Hand-over note after the visit to a maker of drone parts

They sell kits from a catalogue to pilots and small survey crews who build their own aircraft. They want a bare, non-folding frame for a long-range FPV quadcopter with 9-inch (228.6 mm) propellers. Buyers add the motors, electronics, camera and battery. Volume is 3,000 a year.

What it must take:
- Motors with M3 screws on 16 or 19 mm circles and a 7 mm shaft clip. Each lifts up to 20 N.
- Flight controller and video transmitter, each on a 30.5 mm square (M3) or a 20 mm square (M2). Allow 30 mm of height.
- A 19 mm wide camera held by M2 side screws, with upward tilt set by hand. Keep the propellers out of its view as far as possible.
- An SMA antenna socket with two M2 flange screws, 12.2 to 13 mm apart.
- A battery of up to 0.95 kg on top, held by a 20 mm strap. Flying mass is up to 1.8 kg.

Targets:
- Frame mass 220 g, with its screws.
- Propeller tips at least 15 mm apart.
- At full thrust, no motor rises more than 5 mm.
- A 50 N knock, fore or aft at any motor, leaves nothing bent.
- With propellers off, it fits a case of 380 x 320 x 70 mm.
- It stands on its own feet, with everything else at least 5 mm off flat ground.
- A damaged arm can be changed in the field with one hex key, without disturbing the electronics.

It flies outdoors and lands on damp grass and gravel. Buyers assemble it at a kitchen table with hand tools.

The catalogue price should be about 60 euros, so the kit must leave the works for under 25 euros. They know that rivals at this price are light, and they will compare grams. If price and mass conflict, price comes first, but they want to be told what it costs in mass. Processes and suppliers are open.

## Design

**Where the propellers go**

The propellers set the size. Two 228.6 mm discs with 15 mm between them need motors at least 243.6 mm apart. I put them on a 387 mm diagonal, 40 degrees from the cross axis, which gives 296 mm side to side and 249 mm fore and aft. The closest tips then pass 20 mm apart.

A square X on the same diagonal would give 274 mm both ways and more tip clearance. But from a lens at the front edge of the camera mount, about 107 mm ahead of centre, the discs would come within 23 degrees of straight ahead. The wide X moves them out to 33 degrees, so I take it. With arm tips the outline is about 340 x 280 mm, and it fits the case.

**Arms that come off**

One plate cut as a whole X would have the fewest joints, but one bent arm would scrap it and mean moving all the electronics. I use four separate arms, clamped between a short bottom plate and a long middle plate. The middle plate lies above the arms, so it is also a flat floor for the electronics.

Each arm has two M3 root screws, driven from below. The inner one runs on into a standoff. The outer one ends in a press nut in the floor, because a loose nut there would sit beside the controller, out of reach. A third and fourth screw hold the arm to a side brace. With those four out, the arm slides outward. All screws take the same 2 mm key.

Two screws 12.7 mm apart in 3.2 mm holes let an arm turn slightly when it is knocked. I therefore give each root a finger that reaches the centre line and faces its opposite number across 0.05 mm. On the front pair the flat faces run about 4 mm behind and 6 mm ahead of the middle of the screws. The holes' 0.1 mm of play would move those ends 0.06 and 0.10 mm, so with the arms centred on their screws the faces meet first whichever way the arm turns, and the other arm shares the blow. The shorter end has only 0.01 mm in hand, less than a router's error, so the arms must be pushed together before their roots are tightened.

**What the arms are made of**

The clamp's edge is 156 mm from the motor. A solid phenolic arm, 10.5 x 6 mm with a modulus of about 8 GPa, would rise 20 x 156³ / (3 x 8,000 x 189) = 17 mm, against 5 mm allowed. Carbon laminate would be stiff enough and light, but thick carbon sheet is much dearer than aluminium plate, and the arms are the largest use of thick sheet. At a 25 euro works cost I choose aluminium 7075-T6, 6 mm thick.

A solid alloy arm would weigh about 40 g. Three flutes, 4.8 mm deep in the underside, take out 3.8 cm³, or 11 g an arm. Between them I leave a 2 mm web at the brace lug and a 25 mm land for the foot. The last flute narrows from 7.6 to 5 mm toward the root, where the moment is greatest.

The worst section is the outer end of that last flute, 106 mm from the motor. There I is 92 mm⁴ and the lower edge lies 3.8 mm from the neutral axis, so the stress is 20 x 106 x 3.8 / 92 = 88 MPa. The alloy yields near 500. The arm alone bends about 2.9 mm, taking an effective I of about 120 mm⁴. The clamp will add to that; I estimate 3.6 mm in all.

The flutes have a price: a flat arm could be turned over for the other side, but a fluted one can't. There are two arms of each hand.

**The side braces**

A 50 N fore-and-aft knock puts 41 N across the arm, 164 mm from its root screws. If the root's two screws held it alone, each would see about 530 N sideways. A brace between the front and rear arm on each side brings in the second root.

If the struck root gave no help, the brace would carry 50 x 134 / 109 = 61 N. Its waist is 8.5 x 2 mm and its nearest screws are 185 mm apart. With its ends free to tilt, 7075 buckles at about 117 N. Phenolic would buckle at 13 N, so the braces are alloy too. They lie on the arm lugs and carry press nuts, with the screws coming up from below.

**The body**

The battery is the top plate's main load. At full thrust the aircraft pulls 80 / 17.7 = 4.5 g, so 0.95 kg presses with 42 N. Put all of that midway between the inner standoffs, 69 mm apart, on a 27 x 2 mm section: 42 x 69 / 4 / 18 = 40 MPa. Phenolic laminate carries roughly 100. It is cheap and light, so the top plate, 2 mm, and the camera plates, 2.5 mm, are phenolic. The floor and bottom plate, 3 mm, clamp the arms and are glass-epoxy, which is stronger and takes up less damp. A 2 mm phenolic doubler lies under each end of the floor, at the end standoffs.

Eight turned 6061 standoffs hold the top plate 35 mm up, enough for the 30 mm of electronics and a strap under the plate. Four M3 x 30 screws stand up from the floor for the controller. Their heads lie in the 6 mm gap between the lower plates, above 6 mm access holes. The 20 mm pattern and the transmitter have plain holes.

The camera plates stand in slots in the floor and top plate. Their inner faces are 19.2 mm apart, and the camera's side screws draw them in to 19 mm. Their shoulders are 35.1 mm high beside 35 mm standoffs, so the nose screws pinch them. Angled slots take the camera's side screws.

The antenna passes through an 8 mm hole at the tail, with short slots for its flange. Motor leads run along the arms and in between the standoffs. The battery lead drops through the rear window of the top plate.

A ribbed rubber pad, 4 mm thick, holds the battery 2.35 mm clear of the 1.65 mm screw heads. A 2 mm pad would leave 0.35 mm, and a hard landing could drive a lithium pack onto the steel and set it alight. Before release, drop tests with a dummy pack have to show that 4 mm is enough; each extra millimetre adds about 2 g. Four 11 mm foam feet go under the arms. The lowest screw heads hang 4.65 mm below the arms, so they stay 6.35 mm off the ground until the foam gives.

**Making and building it**

At 3,000 a year the plates, arms and braces are routed from sheet. Punches would need a set for every outline and couldn't cut the flutes. Routing asks for radii in the inside corners, and small side reliefs where a square tab must seat. The pads are die-cut from adhesive-backed sheet.

The works presses the nuts in first. The stack screws, doublers and end standoffs follow on the upturned floor, then the bottom plate and first arm. The other arms slide in with their outer screws half a turn slack. The inner standoffs go on, the arms are pushed together, the diagonals are compared, and the roots are tightened crosswise. Braces, feet, camera plates, top plate and battery pad finish it.

**Check against the brief**

- Mass, 220 g: missed. Arms 119 g, braces 22 g, everything else about 125 g: about 266 g. Solid carbon arms would weigh about 22 g each instead of 30 and bring the frame to about 235 g. That is what the price costs. The other 15 g over the target go into glass-epoxy instead of phenolic clamp plates and a 4 mm instead of a 2 mm battery pad. Even carbon arms would miss, so the maker must be asked to accept the extra mass; until it answers, the target stays open.
- Tip clearance, 15 mm: met, 20 mm with the arms at rest.
- Motor rise, 5 mm: to be tested; estimate 3.6 mm.
- 50 N knock: the brace holds by the sum above; the root is to be tested.
- Case: met, about 340 x 280 x 61 mm with the battery and antenna off.
- Ground clearance, 5 mm: not shown yet; it is 6.35 mm before the foam compresses. At 1.8 kg each foot carries 4.4 N and may sink 1.35 mm, so the foam's grade must be chosen for that, or the feet made taller.
- Electronics height, 30 mm: met, 35 mm between plates; the controller's screws stand 27 mm above the floor.
- Motor, board, camera-width and antenna patterns: met. The arm's slots take 16 to 20 mm circles and its 8 mm bore the 7 mm clip; the boards have 30.5 and 20 mm squares, the camera 19 mm, the antenna's screws 12.2 to 13 mm.
- Camera tilt: adjustable; the range is to be tested with real cameras.
- Camera view: the discs begin 33 degrees off straight ahead, so a wide lens will still see them.
- Battery, 0.95 kg: met by the sum above for a dry plate, 40 MPa against roughly 100; the strap has a 27 mm waist to go round.
- Arm change: met for the frame, four screws from below and one key. The motor stays on its leads, but its own four screws, which the buyer chooses, must come out too, so the catalogue must ask for 2 mm sockets.
- Kitchen-table assembly: met with the same key, as the nuts come pressed in.
- Damp grass and gravel: to be tested, with the phenolic top plate soaked and loaded too; if it cracks, it must be glass-epoxy. The screws and press nuts are zinc-plated, because blackened steel can rust and a rusted socket may spoil an arm change; stainless screws would yield at about half the load of these class 10.9 ones.
- Works cost, 25 euros: not costed. Phenolic top and camera plates, alloy instead of carbon, and sheet routing without punches serve it; the glass-epoxy clamp plates are dearer than phenolic ones. Quotes for 3,000 kits a year are needed before release.

I trust the clamp plates least. An arm root bears over only about 22 mm, so full thrust presses on them with at least 140 N at each end of that length. Phenolic would save about 12 g here, but its cut edges take up damp, so these two plates are glass-epoxy. The top and camera plates stay phenolic, which is less forgiving than carbon in a crash. If a root tears out in flight, 1.8 kg comes down with propellers turning. Before release, floor and bottom plate must therefore survive repeated full thrust after a soaking; if they crack, they must be thicker.

design.py (build123d, millimetres) builds the pieces and their assembly, and ends with product, the parts list, where each made piece names the folder of its shop programs. Its other words: bodies: what moves as one, the first standing still; joins: how the copies of a body hold; order: each copy with the way it comes from, and how far; carries: the load of its use; yearly: how many are made in a year; spec: the ratings, loads, sizes and flows of such a product; tools: tool points with their payload.

FILE: design.py
"""Mark4 V2 long-range FPV quadcopter frame for 9-inch propellers: a bare airframe of routed plates."""

import math

from build123d import *

# +y is the nose, +x the aircraft's right. Outlines are tables of corners: (x, y, radius).

ALLOY, LAMINATE, CLAMP_LAMINATE = "aluminium 7075-T6", "phenolic laminate", "glass-epoxy laminate"
ARM_T = 6
BOTTOM_T = 3
MIDDLE_T = 3
TOP_T = 2
BRACE_T = 2
DOUBLER_T = 2
CAMERA_T = 2.5

# Fasteners: ISO 7380 M3 button heads of class 10.9, and knurled M3 press nuts
THREAD_D, THREAD_PITCH = 3, 0.5
M3_CLEAR, M2_CLEAR = 3.2, 2.2
HEAD_D, HEAD_H, HEAD_RIM, HEAD_TOP_D = 5.7, 1.65, 0.25, 2.6
SOCKET_AF, SOCKET_DEPTH = 2, 1.1
LEAD_IN = 0.3  # on screw tips, nuts, tabs and the standoffs
TOP_SCREW, SHORT_SCREW, STACK_SCREW, OUTER_ARM_SCREW = 8, 10, 30, 14
INNER_ARM_SCREW = 18
NUT_FLANGE_D, NUT_FLANGE_H = 5.5, 1.2
# The shank's core clears the hole: only the crests of its teeth cut in, so that it doesn't spread the plate
NUT_TEETH, NUT_CREST_D, NUT_CORE_D, NUT_SHANK_H = 18, 4.3, 4, 1.8
NUT_HOLE = 4.2  # reamed H7
NUT_RECESS_D, NUT_RECESS_H = 5.8, 1

# Standoff, with a diamond knurl on each grip
STANDOFF_H, STANDOFF_D, WAIST_D = 35, 5.8, 4.6
GRIP_H, GRIP_CONE = 6, 1
KNURL_TEETH, KNURL_ROWS, KNURL_DEPTH = 16, 6, 0.08
TAP_DRILL, TAP_DEPTH, DRILL_DEPTH, DRILL_ANGLE = 2.5, 8, 10, 118

# Pads, die-cut from self-adhesive sheet: the feet from EVA foam, the battery pad from rubber that comes ribbed
FOOT_L, FOOT_W, FOOT_H, FOOT_R = 24, 10, 11, 3.5
FOOT_FROM_MOTOR = 91
PAD_L, PAD_W, PAD_T, PAD_R = 61, 25, 4, 0.5
RIB_PITCH, RIB_ANGLE, GROOVE_DEPTH, GROOVE_MOUTH, GROOVE_ROOT = 1.5, 45, 0.2, 0.8, 0.4

# Heights of the layers above the ground
ARM_Z = FOOT_H
BOTTOM_Z = ARM_Z - BOTTOM_T
MIDDLE_Z = ARM_Z + ARM_T
DOUBLER_Z = MIDDLE_Z - DOUBLER_T
FLOOR_Z = MIDDLE_Z + MIDDLE_T
TOP_Z = FLOOR_Z + STANDOFF_H
PAD_Z = TOP_Z + TOP_T

# Layout: the front right one of each set
WHEELBASE, MOTOR_ANGLE, ARM_SWEEP = 387, 40, 35
MOTOR = Vector(WHEELBASE / 2, 0).rotate(Axis.Z, MOTOR_ANGLE)
INNER_POST, OUTER_BOLT = (9.5, 34.5), (18.5, 25.5)
NOSE_POST, TAIL_POST = (15.5, 88), (10, -98)
BOARD_LARGE, BOARD_SMALL = 30.5, 20  # standard squares of FPV boards, M3 and M2
TRANSMITTER_Y = -63.5


def on_arm(x, y):
    """A point of the frame in the arm's coordinates: origin on the motor axis, +x outward."""
    return tuple((FRONT_RIGHT.inverse() * Pos(x, y)).position)[:2]


def on_frame(x, y):
    """A point of the front right arm in the frame's coordinates."""
    return tuple((FRONT_RIGHT * Pos(x, y)).position)[:2]


def pair(point):
    return [point, (-point[0], point[1])]


def four(point):
    return pair(point) + pair((point[0], -point[1]))


def square(pitch, y=0):
    return [(a, b + y) for a, b in four((pitch / 2, pitch / 2))]


def left_and_right(half):
    """The corners of a right half, then their images across x = 0."""
    return half + [(-x, y, r) for x, y, r in reversed(half) if x]


def fore_and_aft(half):
    """The corners of a front half, then their images across y = 0."""
    return half + [(x, -y, r) for x, y, r in reversed(half) if y]


def moved(corners, along_y):
    return [(x, y + along_y, r) for x, y, r in corners]


MOTORS, ARM_HEADINGS = four((MOTOR.X, MOTOR.Y)), (ARM_SWEEP, 180 - ARM_SWEEP, -ARM_SWEEP, 180 + ARM_SWEEP)
ARM_SEATS = FRONT_RIGHT, FRONT_LEFT, REAR_RIGHT, REAR_LEFT = [Location(motor, heading) for motor, heading in zip(MOTORS, ARM_HEADINGS)]
END_POSTS = pair(NOSE_POST) + pair(TAIL_POST)
POSTS = four(INNER_POST) + END_POSTS
FLOOR_NUTS = four(OUTER_BOLT) + square(BOARD_LARGE)

# Arm, about the motor axis
MOTOR_BORE = 8
MOTOR_CIRCLES, MOTOR_SLOT_W = (16, 20), M3_CLEAR  # take the standard FPV motor bases, M3 on circles of 16 and 19 mm
SHANK_ROOT_W, SHANK_TIP_W = 11, 10
LUG_Y, LUG_HOLE_Y, LUG_HOLE_X = -14, -10, (-33.5, -41.5)
# Left and right fingers butt on the centre line, ahead of and behind the middle of the root screws: whichever way a knock
# turns an arm, the gap shuts before the screws' play is used up
FINGER_GAP, FINGER_Y = 0.05, (25, 36.5)
MOTOR_LOBES = [(-15.5, SHANK_TIP_W / 2, 8), (-8, 11, 2.5), (-4.5, 10, 3), (-2.5, 8, 2), (2.5, 8, 2), (4.5, 10, 3), (8, 11, 2)]
TIP_GUARD = [(10, 9.5, 2), (19, 6.5, 38), (27, 0, 1)]
BRACE_LUG = [(-24.5, -SHANK_TIP_W / 2, 2), (-30.5, LUG_Y, 2.5), (-44.5, LUG_Y, 2.5), (-50, -SHANK_TIP_W / 2, 2)]
ARM_HEEL = [(-155.5, -SHANK_ROOT_W / 2, 3), (-160, -10.5, 3), (-165, -10.5, 1.5)]
ARM_FINGER = [(*on_arm(5, 29.5), 2), *[(*on_arm(FINGER_GAP / 2, y), 0.5) for y in FINGER_Y]]
ARM_TOE = [(-166.5, 10.5, 3), (-162.5, 10.5, 3), (-157, SHANK_ROOT_W / 2, 3)]
ARM_OUTLINE = fore_and_aft(MOTOR_LOBES + TIP_GUARD) + BRACE_LUG + ARM_HEEL + ARM_FINGER + ARM_TOE
TIP_WINDOW = fore_and_aft([(9.5, 0, 1.5), (13, 3.5, 1.5), (19.5, 1.5, 1.4)])
LUG_HOLES = [(x, LUG_HOLE_Y) for x in LUG_HOLE_X]

FLUTE_W, FLUTE_ROOT_W, FLUTE_DEPTH, FLUTE_R = 7.6, 5, 4.8, 2.2
FLUTE_START, FLUTE_END, WEB_X, WEB_T, LAND_L = -7, -148, sum(LUG_HOLE_X) / 2, 2, FOOT_L + 1
FLUTES = [fore_and_aft([(outer, FLUTE_W / 2, FLUTE_R), (inner, width / 2, FLUTE_R)]) for outer, inner, width in (
    (FLUTE_START, WEB_X + WEB_T / 2, FLUTE_W),
    (WEB_X - WEB_T / 2, LAND_L / 2 - FOOT_FROM_MOTOR, FLUTE_W),
    (-LAND_L / 2 - FOOT_FROM_MOTOR, FLUTE_END, FLUTE_ROOT_W))]

# Brace, about the middle of its straight inner edge
BRACE_X, BRACE_WAIST = 115.5, 8.5
BRACE_OUTLINE = fore_and_aft([(BRACE_WAIST, 33, 60), (16.5, 102.5, 1.5), (13.5, 104, 1.5), (0, 94.5, 1.5)])
BRACE_WINDOW = [(BRACE_WAIST, 70.5, 1.3), (11.5, 70.5, 1.3), (14, 93.5, 1.3), (BRACE_WAIST, 90, 1.3)]
BRACE_HOLES = [(x - BRACE_X, way * y) for x, y in (on_frame(*hole) for hole in LUG_HOLES) for way in (1, -1)]
BRACE_BOLTS = [(way * (x + BRACE_X), y) for way in (1, -1) for x, y in BRACE_HOLES]

# Bottom plate; the middle plate shares its edge beside the stack and the arm roots
CLAMP_EDGE = [(16.5, 10.5, 1.5), (19.5, 12.5, 2), (19.5, 18.5, 3), (24, 26, 3)]
BOTTOM_END = [(19, 38.5, 1.5), (14.5, 37.5, 3), (9.5, 39.5, 4), (4, 37.5, 4)]
BOTTOM_OUTLINE = left_and_right(fore_and_aft((CLAMP_EDGE + BOTTOM_END)[::-1]))
M3_ACCESS_D = 6  # passes the heads of the stack screws
M2_ACCESS_D = 4.2  # the same for a small stack

# Doublers, about the middle between their screws; the middle plate's nose has the same tip
NOSE_TIP = [(17.5, 8.5, 20), (11, 15, 2.5), (6.5, 11.5, 2), (0, 12.5, 15)]
NOSE_DOUBLER_OUTLINE = left_and_right([(0, -2.5, 2), (14, -8.5, 2.5), (20.5, -1.5, 4)] + NOSE_TIP)
NOSE_DOUBLER_WINDOW = [(1.5, 0.5, 1.2), (10, -3, 1.2), (5, 7.5, 1.2), (1.5, 8.5, 1.2)]
TAIL_DOUBLER_OUTLINE = left_and_right([(0, -1.5, 9), (7.5, -6.5, 1.5), (13.5, -4.5, 1.5), (14.5, 2.5, 1.5), (9, 5.5, 2), (6, 2.5, 2)])

# Middle plate, from tail to nose
MIDDLE_TAIL = [(4.5, -100.5, 3), (7, -103, 1.2), (12, -101.5, 1.5), (13.5, -97.5, 3), (12.5, -93, 3)]
TRANSMITTER_BAY = [(13.5, -83.5, 1.5), (18.5, -81.5, 2), (18.5, -76.5, 2.5), (11.5, -70.5, 2), (12.5, -54, 2), (18.5, -49.5, 2.5), (18.5, -39.5, 4)]
STACK_BAY = [(x, -y, r) for x, y, r in reversed(CLAMP_EDGE)] + CLAMP_EDGE
CAMERA_BAY = [(17, 39.5, 4), (15, 82.5, 1.5), (20, 87, 3)] + moved(NOSE_TIP, NOSE_POST[1])
MIDDLE_OUTLINE = left_and_right(MIDDLE_TAIL + TRANSMITTER_BAY + STACK_BAY + CAMERA_BAY)
WINDOW_R = 1.5
FLOOR_SLOT = [(0, -11, WINDOW_R), (3, -8, WINDOW_R), (3, 8, WINDOW_R), (0, 11, WINDOW_R)]
FLOOR_TAIL_WINDOW = [(4, -95, WINDOW_R), (7, -82, WINDOW_R), (0, -78.5, WINDOW_R)]
FLOOR_NOSE_WINDOW = [(2, 60, WINDOW_R), (5.5, 64, WINDOW_R), (5.5, 76.5, WINDOW_R), (2, 80.5, WINDOW_R)]
MIDDLE_WINDOWS = [FLOOR_TAIL_WINDOW, moved(FLOOR_SLOT, TRANSMITTER_Y), FLOOR_SLOT, FLOOR_NOSE_WINDOW]
FLOOR_HOLE_D, FLOOR_HOLE_Y = 9.5, 26.5

# Top plate, from tail to nose
TOP_WAIST = 27
TOP_FORK = [(0, -92.5, 2), (6.5, -96.5, 2), (7.5, -105.5, 0.8), (13.5, -99.5, 2), (15, -88, 1.5), (11, -82.5, 1.5)]
TOP_DECK = [(16, -40, 6), (15.5, -30, 2), (TOP_WAIST / 2, -27.5, 2), (TOP_WAIST / 2, 32.5, 2), (15, 35, 2), (15, 42, 2), (14.5, 43.5, 2)]
TOP_EAR = [(15.5, 80.5, 1.5), (20, 86.5, 3), (18.5, 92, 6), (13, 96, 1.5), (9, 96, 0.8), (5, 88.5, 8)]
TOP_OUTLINE = left_and_right(TOP_FORK + TOP_DECK + TOP_EAR)
TOP_TAIL_WINDOW = [(0, -76, WINDOW_R), (5, -72.5, WINDOW_R), (8.5, -47.5, WINDOW_R), (0, -42, WINDOW_R)]
TOP_NOSE_WINDOW = [(0, 45, WINDOW_R), (4, 48.5, WINDOW_R), (4, 77, WINDOW_R), (0, 80.5, WINDOW_R)]
TOP_WINDOWS = [TOP_TAIL_WINDOW, TOP_NOSE_WINDOW]
ANTENNA_D, ANTENNA_Y = 8, -86
ANTENNA_PITCHES = (12.2, 13)  # short slots for M2; the standard two-hole SMA flange has 12.2

# Camera plate, about the root of its lower tab: +x forward, +y up
CAMERA_W = 19  # a standard FPV camera; its side screws draw the tabs against the inner walls of their slots
TAB_Y, TAB_L = 87, 5
TAB_SIDE_PLAY, TAB_END_PLAY = 0.2, 0.1  # for the sheet's thickness, and between routed faces
PINCH = 0.1  # the shoulders are taller than the standoffs, so the nose screws clamp them between floor and top plate
SHOULDER_H = STANDOFF_H + PINCH
LOWER_TAB_H = 2.6
RELIEF_D = 1.6  # T-bones in the square corners; they leave the end faces of tabs and slots whole
HORN_X, HORN_H = 9.5, 37.5
CAMERA_FRONT = [(12, 0, 1), (21.5, 16.5, 14), (13, HORN_H, 1.2), (HORN_X, HORN_H, 0.8), (HORN_X, SHOULDER_H, 0)]
CAMERA_BACK = [(-6.5, SHOULDER_H, 0), (2.5, 15.5, 2.5), (-17.5, 12, 5), (-18.5, 0, 0)]
CAMERA_OUTLINE = CAMERA_FRONT + CAMERA_BACK
CAMERA_SLOTS = [((11, 13), (14.5, 15)), ((8, 23), (13.5, 19.5))]  # for the camera's M2 side screws
TAB_SLOTS = pair(((CAMERA_W + CAMERA_T + TAB_SIDE_PLAY) / 2, TAB_Y))


def outline(corners):
    """The face inside a table of corners."""
    with BuildSketch(mode=Mode.PRIVATE) as sketch:
        with BuildLine():
            FilletPolyline([c[:2] for c in corners], radius=[c[2] for c in corners], close=True)
        make_face()
    return sketch.sketch


def slot(start, end, width):
    with BuildSketch(mode=Mode.PRIVATE) as sketch:
        SlotCenterPoint((Vector(start) + Vector(end)) / 2, end, width)
    return sketch.sketch


def tab_slot():
    """A slot for a camera plate's tab, with a relief in each corner."""
    width, length = CAMERA_T + TAB_SIDE_PLAY, TAB_L + TAB_END_PLAY
    with BuildSketch(mode=Mode.PRIVATE) as sketch:
        Rectangle(width, length)
        with GridLocations(0, length - RELIEF_D, 1, 2):
            SlotCenterToCenter(width, RELIEF_D)
    return sketch.sketch


def star(teeth, crest_d, root_d, shift=0):
    """The corners of a knurl's section; a shift of 1 puts its crests where its roots were."""
    return [Vector((crest_d, root_d)[(n + shift) % 2] / 2, 0).rotate(Axis.Z, n * 180 / teeth) for n in range(2 * teeth)]


def make_arm():
    """Front right and rear left."""
    with BuildPart() as arm:
        with BuildSketch():
            add(outline(ARM_OUTLINE))
            add(outline(TIP_WINDOW), mode=Mode.SUBTRACT)
            inner, outer = MOTOR_CIRCLES
            with PolarLocations((inner + outer) / 4, 4, start_angle=45):
                SlotCenterToCenter((outer - inner) / 2, MOTOR_SLOT_W, mode=Mode.SUBTRACT)
        extrude(amount=ARM_T)
        Hole(MOTOR_BORE / 2)
        with Locations(on_arm(*INNER_POST), on_arm(*OUTER_BOLT), *LUG_HOLES):
            Hole(M3_CLEAR / 2)
        for flute in FLUTES:
            extrude(outline(flute), amount=FLUTE_DEPTH, dir=(0, 0, 1), mode=Mode.SUBTRACT)
    return arm.part


def make_mirrored_arm():
    """Front left and rear right."""
    with BuildPart() as arm:
        add(make_arm())
        mirror(about=Plane.XZ, mode=Mode.REPLACE)
    return arm.part


def make_brace():
    with BuildPart() as brace:
        with BuildSketch():
            add(outline(BRACE_OUTLINE))
            for way in (1, -1):
                add(outline([(x, way * y, r) for x, y, r in BRACE_WINDOW]), mode=Mode.SUBTRACT)
        extrude(amount=BRACE_T)
        with Locations(BRACE_HOLES):
            Hole(NUT_HOLE / 2)
    return brace.part


def make_bottom_plate():
    with BuildPart() as plate:
        extrude(outline(BOTTOM_OUTLINE), amount=BOTTOM_T, dir=(0, 0, 1))
        with Locations(four(INNER_POST) + four(OUTER_BOLT)):
            Hole(M3_CLEAR / 2)
        with Locations(square(BOARD_LARGE)):
            Hole(M3_ACCESS_D / 2)
        with Locations(square(BOARD_SMALL)):
            Hole(M2_ACCESS_D / 2)
    return plate.part


def make_middle_plate():
    with BuildPart() as plate:
        with BuildSketch():
            add(outline(MIDDLE_OUTLINE))
            for window in MIDDLE_WINDOWS:
                add(outline(left_and_right(window)), mode=Mode.SUBTRACT)
            relieved = tab_slot()
            with Locations(TAB_SLOTS):
                add(relieved, mode=Mode.SUBTRACT)
        extrude(amount=MIDDLE_T)
        with Locations((0, FLOOR_HOLE_Y)):
            Hole(FLOOR_HOLE_D / 2)
        with Locations(POSTS + square(BOARD_LARGE, TRANSMITTER_Y)):
            Hole(M3_CLEAR / 2)
        with Locations(square(BOARD_SMALL) + square(BOARD_SMALL, TRANSMITTER_Y)):
            Hole(M2_CLEAR / 2)
        with Locations([(x, y, MIDDLE_T) for x, y in FLOOR_NUTS]):
            CounterBoreHole(NUT_HOLE / 2, NUT_RECESS_D / 2, NUT_RECESS_H)
    return plate.part


def make_top_plate():
    with BuildPart() as plate:
        with BuildSketch():
            add(outline(TOP_OUTLINE))
            for window in TOP_WINDOWS:
                add(outline(left_and_right(window)), mode=Mode.SUBTRACT)
            relieved = tab_slot()
            with Locations(TAB_SLOTS):
                add(relieved, mode=Mode.SUBTRACT)
            for way in (1, -1):
                add(slot(*[(way * pitch / 2, ANTENNA_Y) for pitch in ANTENNA_PITCHES], M2_CLEAR), mode=Mode.SUBTRACT)
        extrude(amount=TOP_T)
        with Locations(POSTS):
            Hole(M3_CLEAR / 2)
        with Locations((0, ANTENNA_Y)):
            Hole(ANTENNA_D / 2)
    return plate.part


def make_nose_doubler():
    with BuildPart() as plate:
        with BuildSketch():
            add(outline(NOSE_DOUBLER_OUTLINE))
            for way in (1, -1):
                add(outline([(way * x, y, r) for x, y, r in NOSE_DOUBLER_WINDOW]), mode=Mode.SUBTRACT)
        extrude(amount=DOUBLER_T)
        with Locations(pair((NOSE_POST[0], 0))):
            Hole(M3_CLEAR / 2)
    return plate.part


def make_tail_doubler():
    with BuildPart() as plate:
        extrude(outline(TAIL_DOUBLER_OUTLINE), amount=DOUBLER_T, dir=(0, 0, 1))
        with Locations(pair((TAIL_POST[0], 0))):
            Hole(M3_CLEAR / 2)
    return plate.part


def make_camera_plate():
    with BuildPart() as plate:
        with BuildSketch() as profile:
            add(outline(CAMERA_OUTLINE))
            Rectangle(TAB_L, LOWER_TAB_H, align=(Align.CENTER, Align.MAX))
            with Locations((0, SHOULDER_H)):
                Rectangle(TAB_L, TOP_T - PINCH, align=(Align.CENTER, Align.MIN))
            tab_corners = profile.vertices().filter_by_position(Axis.X, -TAB_L, TAB_L).group_by(Axis.Y)
            chamfer(tab_corners[0] + tab_corners[-1], LEAD_IN)
            # Reliefs keep the roots of the tabs and the horn clear of the plates' edges
            beside_tab = (TAB_L + RELIEF_D) / 2
            with Locations(*pair((beside_tab, 0)), *pair((beside_tab, SHOULDER_H)), (HORN_X - RELIEF_D / 2, SHOULDER_H)):
                Circle(RELIEF_D / 2, mode=Mode.SUBTRACT)
            for start, end in CAMERA_SLOTS:
                add(slot(start, end, M2_CLEAR), mode=Mode.SUBTRACT)
        extrude(amount=CAMERA_T)
    return plate.part


def knurled_grip(height):
    """A diamond knurl: a toothed section that shifts by half a tooth from row to row."""
    with BuildPart(mode=Mode.PRIVATE) as grip:
        for row in range(KNURL_ROWS + 1):
            with BuildSketch(Plane.XY.offset(row * height / KNURL_ROWS)):
                Polygon(*star(KNURL_TEETH, STANDOFF_D, STANDOFF_D - 2 * KNURL_DEPTH, row), align=None)
        loft(ruled=True)
        Hole(WAIST_D / 2)
    return grip.part


def make_standoff():
    """Waisted, with a knurled grip and an M3 thread at each end."""
    grip, waist, thread, core = STANDOFF_D / 2, WAIST_D / 2, THREAD_D / 2, TAP_DRILL / 2
    point = core / math.tan(math.radians(DRILL_ANGLE / 2))
    end = [(0, DRILL_DEPTH + point), (core, DRILL_DEPTH), (core, TAP_DEPTH), (thread, TAP_DEPTH), (thread, LEAD_IN), (thread + LEAD_IN, 0),
           (grip - LEAD_IN, 0), (grip, LEAD_IN), (waist, LEAD_IN), (waist, GRIP_H), (grip, GRIP_H), (waist, GRIP_H + GRIP_CONE)]
    knurl = knurled_grip(GRIP_H - LEAD_IN)
    with BuildPart() as standoff:
        with BuildSketch(Plane.XZ):
            Polygon(*end, *[(r, STANDOFF_H - z) for r, z in reversed(end)], align=None)
        revolve(axis=Axis.Z)
        with Locations((0, 0, LEAD_IN), (0, 0, STANDOFF_H - GRIP_H)):
            add(knurl)
    return standoff.part


def make_battery_pad():
    with BuildPart() as pad:
        with BuildSketch():
            RectangleRounded(PAD_W, PAD_L, PAD_R)
        extrude(amount=PAD_T)
        # Slanted grooves leave the ribs that grip the battery
        along = Vector(1, 0, 0).rotate(Axis.Z, RIB_ANGLE)
        with BuildSketch(Plane((0, 0, PAD_T), x_dir=Vector(0, 0, 1).cross(along), z_dir=along)):
            with GridLocations(RIB_PITCH, 0, round((PAD_L + PAD_W) * along.X / RIB_PITCH), 1):
                Polygon(*pair((GROOVE_MOUTH / 2, 0)), *pair((-GROOVE_ROOT / 2, -GROOVE_DEPTH)), align=None)
        extrude(amount=PAD_L, both=True, mode=Mode.SUBTRACT)
    return pad.part


def make_landing_pad():
    with BuildPart() as pad:
        with BuildSketch():
            RectangleRounded(FOOT_L, FOOT_W, FOOT_R)
        extrude(amount=FOOT_H)
    return pad.part


def make_screw(length):
    """ISO 7380 M3."""
    shank = THREAD_D / 2
    with BuildPart() as screw:
        with BuildSketch(Plane.XZ):
            with BuildLine():
                Polyline((HEAD_TOP_D / 2, HEAD_H), (0, HEAD_H), (0, -length), (shank - LEAD_IN, -length), (shank, LEAD_IN - length),
                         (shank, 0), (HEAD_D / 2, 0), (HEAD_D / 2, HEAD_RIM))
                RadiusArc((HEAD_TOP_D / 2, HEAD_H), (HEAD_D / 2, HEAD_RIM), HEAD_D / 2)
            make_face()
        revolve(axis=Axis.Z)
        with BuildSketch(Plane.XY.offset(HEAD_H)):
            RegularPolygon(SOCKET_AF / 2, 6, major_radius=False)
        extrude(amount=-SOCKET_DEPTH, mode=Mode.SUBTRACT)
    return screw.part


def make_press_nut():
    """The flange stands on z = 0, the knurled shank goes down into the plate."""
    with BuildPart() as nut:
        Cylinder(NUT_FLANGE_D / 2, NUT_FLANGE_H, align=(Align.CENTER, Align.CENTER, Align.MIN))
        chamfer(nut.edges().sort_by(Axis.Z)[-1], LEAD_IN)
        Cylinder(NUT_CORE_D / 2, NUT_SHANK_H, align=(Align.CENTER, Align.CENTER, Align.MAX))
        # The teeth end short of the tip, which leads the nut into its hole
        with BuildSketch():
            Polygon(*star(NUT_TEETH, NUT_CREST_D, NUT_CORE_D), align=None)
        extrude(amount=LEAD_IN - NUT_SHANK_H)
        Hole(THREAD_D / 2)
    return nut.part


if __name__ == "__main__":
    arm, mirrored_arm, brace = make_arm(), make_mirrored_arm(), make_brace()
    camera_plate, standoff = make_camera_plate(), make_standoff()
    landing_pad, press_nut = make_landing_pad(), make_press_nut()
    top_screw, short_screw, stack_screw = make_screw(TOP_SCREW), make_screw(SHORT_SCREW), make_screw(STACK_SCREW)
    inner_arm_screw, outer_arm_screw = make_screw(INNER_ARM_SCREW), make_screw(OUTER_ARM_SCREW)
    upward = Rot(180, 0, 0)
    assembly = Compound(children=[
        Pos(0, 0, MIDDLE_Z) * make_middle_plate(),  # Middle plate-1
        Pos(0, 0, BOTTOM_Z) * make_bottom_plate(),  # Bottom plate-1
        Pos(0, 0, TOP_Z) * make_top_plate(),  # Top plate-1
        Pos(0, NOSE_POST[1], DOUBLER_Z) * make_nose_doubler(),  # Nose doubler-1
        Pos(0, TAIL_POST[1], DOUBLER_Z) * make_tail_doubler(),  # Tail doubler-1
        Pos(0, 0, PAD_Z) * make_battery_pad(),  # Battery pad-1
        *[seat * Pos(0, 0, ARM_Z) * arm for seat in (FRONT_RIGHT, REAR_LEFT)],  # Arm
        *[seat * Pos(0, 0, ARM_Z) * mirrored_arm for seat in (FRONT_LEFT, REAR_RIGHT)],  # Mirrored arm
        *[seat * Pos(-FOOT_FROM_MOTOR, 0) * landing_pad for seat in ARM_SEATS],  # Landing pad
        *[Rot(0, 0, turn) * Pos(BRACE_X, 0, MIDDLE_Z) * brace for turn in (0, 180)],  # Brace
        *[Plane.YZ.location * Pos(y, FLOOR_Z - PINCH / 2, x - CAMERA_T / 2) * camera_plate for x, y in TAB_SLOTS],  # Camera plate
        *[Pos(x, y, FLOOR_Z) * standoff for x, y in POSTS],  # Standoff
        *[Pos(x, y, FLOOR_Z - NUT_RECESS_H) * press_nut for x, y in FLOOR_NUTS],  # Press nut
        *[Pos(x, y, MIDDLE_Z + BRACE_T) * press_nut for x, y in BRACE_BOLTS],  # Press nut
        *[Pos(x, y, PAD_Z) * top_screw for x, y in POSTS],  # Top screw
        *[Pos(x, y, BOTTOM_Z) * upward * inner_arm_screw for x, y in four(INNER_POST)],  # Inner arm screw
        *[Pos(x, y, BOTTOM_Z) * upward * outer_arm_screw for x, y in four(OUTER_BOLT)],  # Outer arm screw
        *[Pos(x, y, MIDDLE_Z) * upward * stack_screw for x, y in square(BOARD_LARGE)],  # Stack screw
        *[Pos(x, y, DOUBLER_Z) * upward * short_screw for x, y in END_POSTS],  # End screw
        *[Pos(x, y, ARM_Z) * upward * short_screw for x, y in BRACE_BOLTS],  # Brace screw
    ])


def copies(name, first, last):
    return [f"{name}-{n}" for n in range(first, last + 1)]


def step(names, way, travel):
    return {"put": names, "from": way, "travel": travel}


def plate(folder, material=LAMINATE):
    return {"folder": folder, "material": material, "finish": "#41414d plastic"}


def alloy_plate(folder):
    return {"folder": folder, "material": ALLOY, "finish": "#41414d anodised"}


def screw(length):
    return {"bought": f"ISO7380 M3x{length}", "finish": "zinc-plated steel"}


def m3_thread(start, end):
    return {"male": False, "d": THREAD_D, "pitch": THREAD_PITCH, "from": [0, 0, start], "to": [0, 0, end]}


def slide_in(corner):
    """One gripper slides an arm in between the plates and holds it until both of its screws are in."""
    outward = list(ARM_SEATS[corner - 1].x_axis.direction)
    return [step([ARMS[corner - 1]], outward, 35), step([f"Inner arm screw-{corner}"], BELOW, 25), step([f"Outer arm screw-{corner}"], BELOW, 25)]


ARMS = ["Arm-1", "Mirrored arm-1", "Mirrored arm-2", "Arm-2"]  # in the order of their seats
ABOVE, BELOW = [0, 0, 1], [0, 0, -1]
BATTERY_KG = 0.95
FULL_THRUST = 20  # newtons, an estimate for one 2812 motor with a 9-inch propeller

# The frame is sold bare: motors, boards, camera and cables are the buyer's, so it has no joints, drives or circuit.
product = {
    "name": "Mark4 V2 9-inch long-range FPV quadcopter frame",
    "yearly": 3000,
    "pieces": {
        "Arm": alloy_plate("arm"),
        "Mirrored arm": alloy_plate("mirrored_arm"),
        "Brace": alloy_plate("brace"),
        "Bottom plate": plate("bottom_plate", CLAMP_LAMINATE),
        "Middle plate": plate("middle_plate", CLAMP_LAMINATE),
        "Top plate": plate("top_plate"),
        "Camera plate": plate("camera_plate"),
        "Nose doubler": plate("nose_doubler"),
        "Tail doubler": plate("tail_doubler"),
        "Standoff": {"folder": "standoff", "material": "aluminium 6061-T6", "finish": "#1b1b21 anodised",
                     "threads": [m3_thread(0, TAP_DEPTH), m3_thread(STANDOFF_H, STANDOFF_H - TAP_DEPTH)]},
        "Battery pad": {"folder": "battery_pad", "material": "rubber EPDM", "finish": "#29292d rubber"},
        "Landing pad": {"folder": "landing_pad", "material": "foam", "finish": "#202024 rubber"},
        "Press nut": {"bought": "knurled press nut M3, flange 5.5, 3 high", "material": "free-cutting steel 11SMnPb30", "finish": "zinc-plated steel",
                      "threads": [m3_thread(NUT_FLANGE_H, -NUT_SHANK_H)]},
        "Top screw": screw(TOP_SCREW),
        "End screw": screw(SHORT_SCREW),
        "Brace screw": screw(SHORT_SCREW),
        "Inner arm screw": screw(INNER_ARM_SCREW),
        "Outer arm screw": screw(OUTER_ARM_SCREW),
        "Stack screw": screw(STACK_SCREW),
    },
    "bodies": {"frame": ["Middle plate-1"]},
    "joins": [
        *[[nut, "Middle plate-1", "press"] for nut in copies("Press nut", 1, 8)],
        *[[nut, "Brace-1", "press"] for nut in copies("Press nut", 9, 12)],
        *[[nut, "Brace-2", "press"] for nut in copies("Press nut", 13, 16)],
        # The pads stick by double-sided adhesive tape
        *[[pad, arm, "glue"] for pad, arm in zip(copies("Landing pad", 1, 4), ARMS)],
        ["Battery pad-1", "Top plate-1", "glue"],
    ],
    # Every screw goes in with removable threadlocker, which is not listed as a join
    "order": [
        {"put": ["Middle plate-1"]},
        step(copies("Press nut", 1, 8), ABOVE, 10),
        # The floor is now held upside down by its edges, in a bench vise. Each screw that ends in a standoff is dropped in
        # first, as the pilot of what it passes; the standoff is turned onto it afterwards.
        step(copies("Stack screw", 1, 4), BELOW, 40),
        step(["Nose doubler-1"], BELOW, 15),
        step(copies("End screw", 1, 2), BELOW, 25),
        step(["Tail doubler-1"], BELOW, 15),
        step(copies("End screw", 3, 4), BELOW, 25),
        step(copies("Standoff", 5, 8), ABOVE, 40),
        # One gripper pinches the first arm to the bottom plate until its outer screw is in. The outer screws stay
        # half a turn slack until all four arms are in, and are then tightened crosswise.
        {"group": "first arm", "steps": [{"put": ["Bottom plate-1"]}, step(["Inner arm screw-1"], BELOW, 25), step(["Arm-1"], ABOVE, 20)]},
        step(["@first arm"], BELOW, 20),
        step(["Outer arm screw-1"], BELOW, 25),
        *slide_in(2), *slide_in(3), *slide_in(4),
        step(copies("Standoff", 1, 4), ABOVE, 40),
        {"group": "right brace", "steps": [{"put": ["Brace-1"]}, step(copies("Press nut", 9, 12), ABOVE, 10)]},
        step(["@right brace"], ABOVE, 45),
        step(copies("Brace screw", 1, 4), BELOW, 20),
        {"group": "left brace", "steps": [{"put": ["Brace-2"]}, step(copies("Press nut", 13, 16), ABOVE, 10)]},
        step(["@left brace"], ABOVE, 45),
        step(copies("Brace screw", 5, 8), BELOW, 20),
        step(copies("Landing pad", 1, 4), BELOW, 15),
        # The frame now stands on its feet; the camera plates' tabs locate the top plate.
        step(copies("Camera plate", 1, 2), ABOVE, 45),
        step(["Top plate-1"], ABOVE, 15),
        step(copies("Top screw", 1, 8), ABOVE, 15),
        step(["Battery pad-1"], ABOVE, 10),
    ],
    "carries": [{"on": ["Battery pad-1"], "newtons": round(BATTERY_KG * 9.81, 1)}],
    "tools": [{"on": "Battery pad-1", "at": [0, 0, PAD_Z + PAD_T], "payload_kg": BATTERY_KG}],
    "spec": {
        "grams": 220,
        "mates": [["Middle plate-1", f"holes {BOARD_LARGE}"], ["Middle plate-1", f"holes {BOARD_SMALL}"]],
        "loads": [{"on": arm, "newtons": FULL_THRUST, "way": ABOVE, "at": [x, y, MIDDLE_Z]} for arm, (x, y) in zip(ARMS, MOTORS)],
    },
}
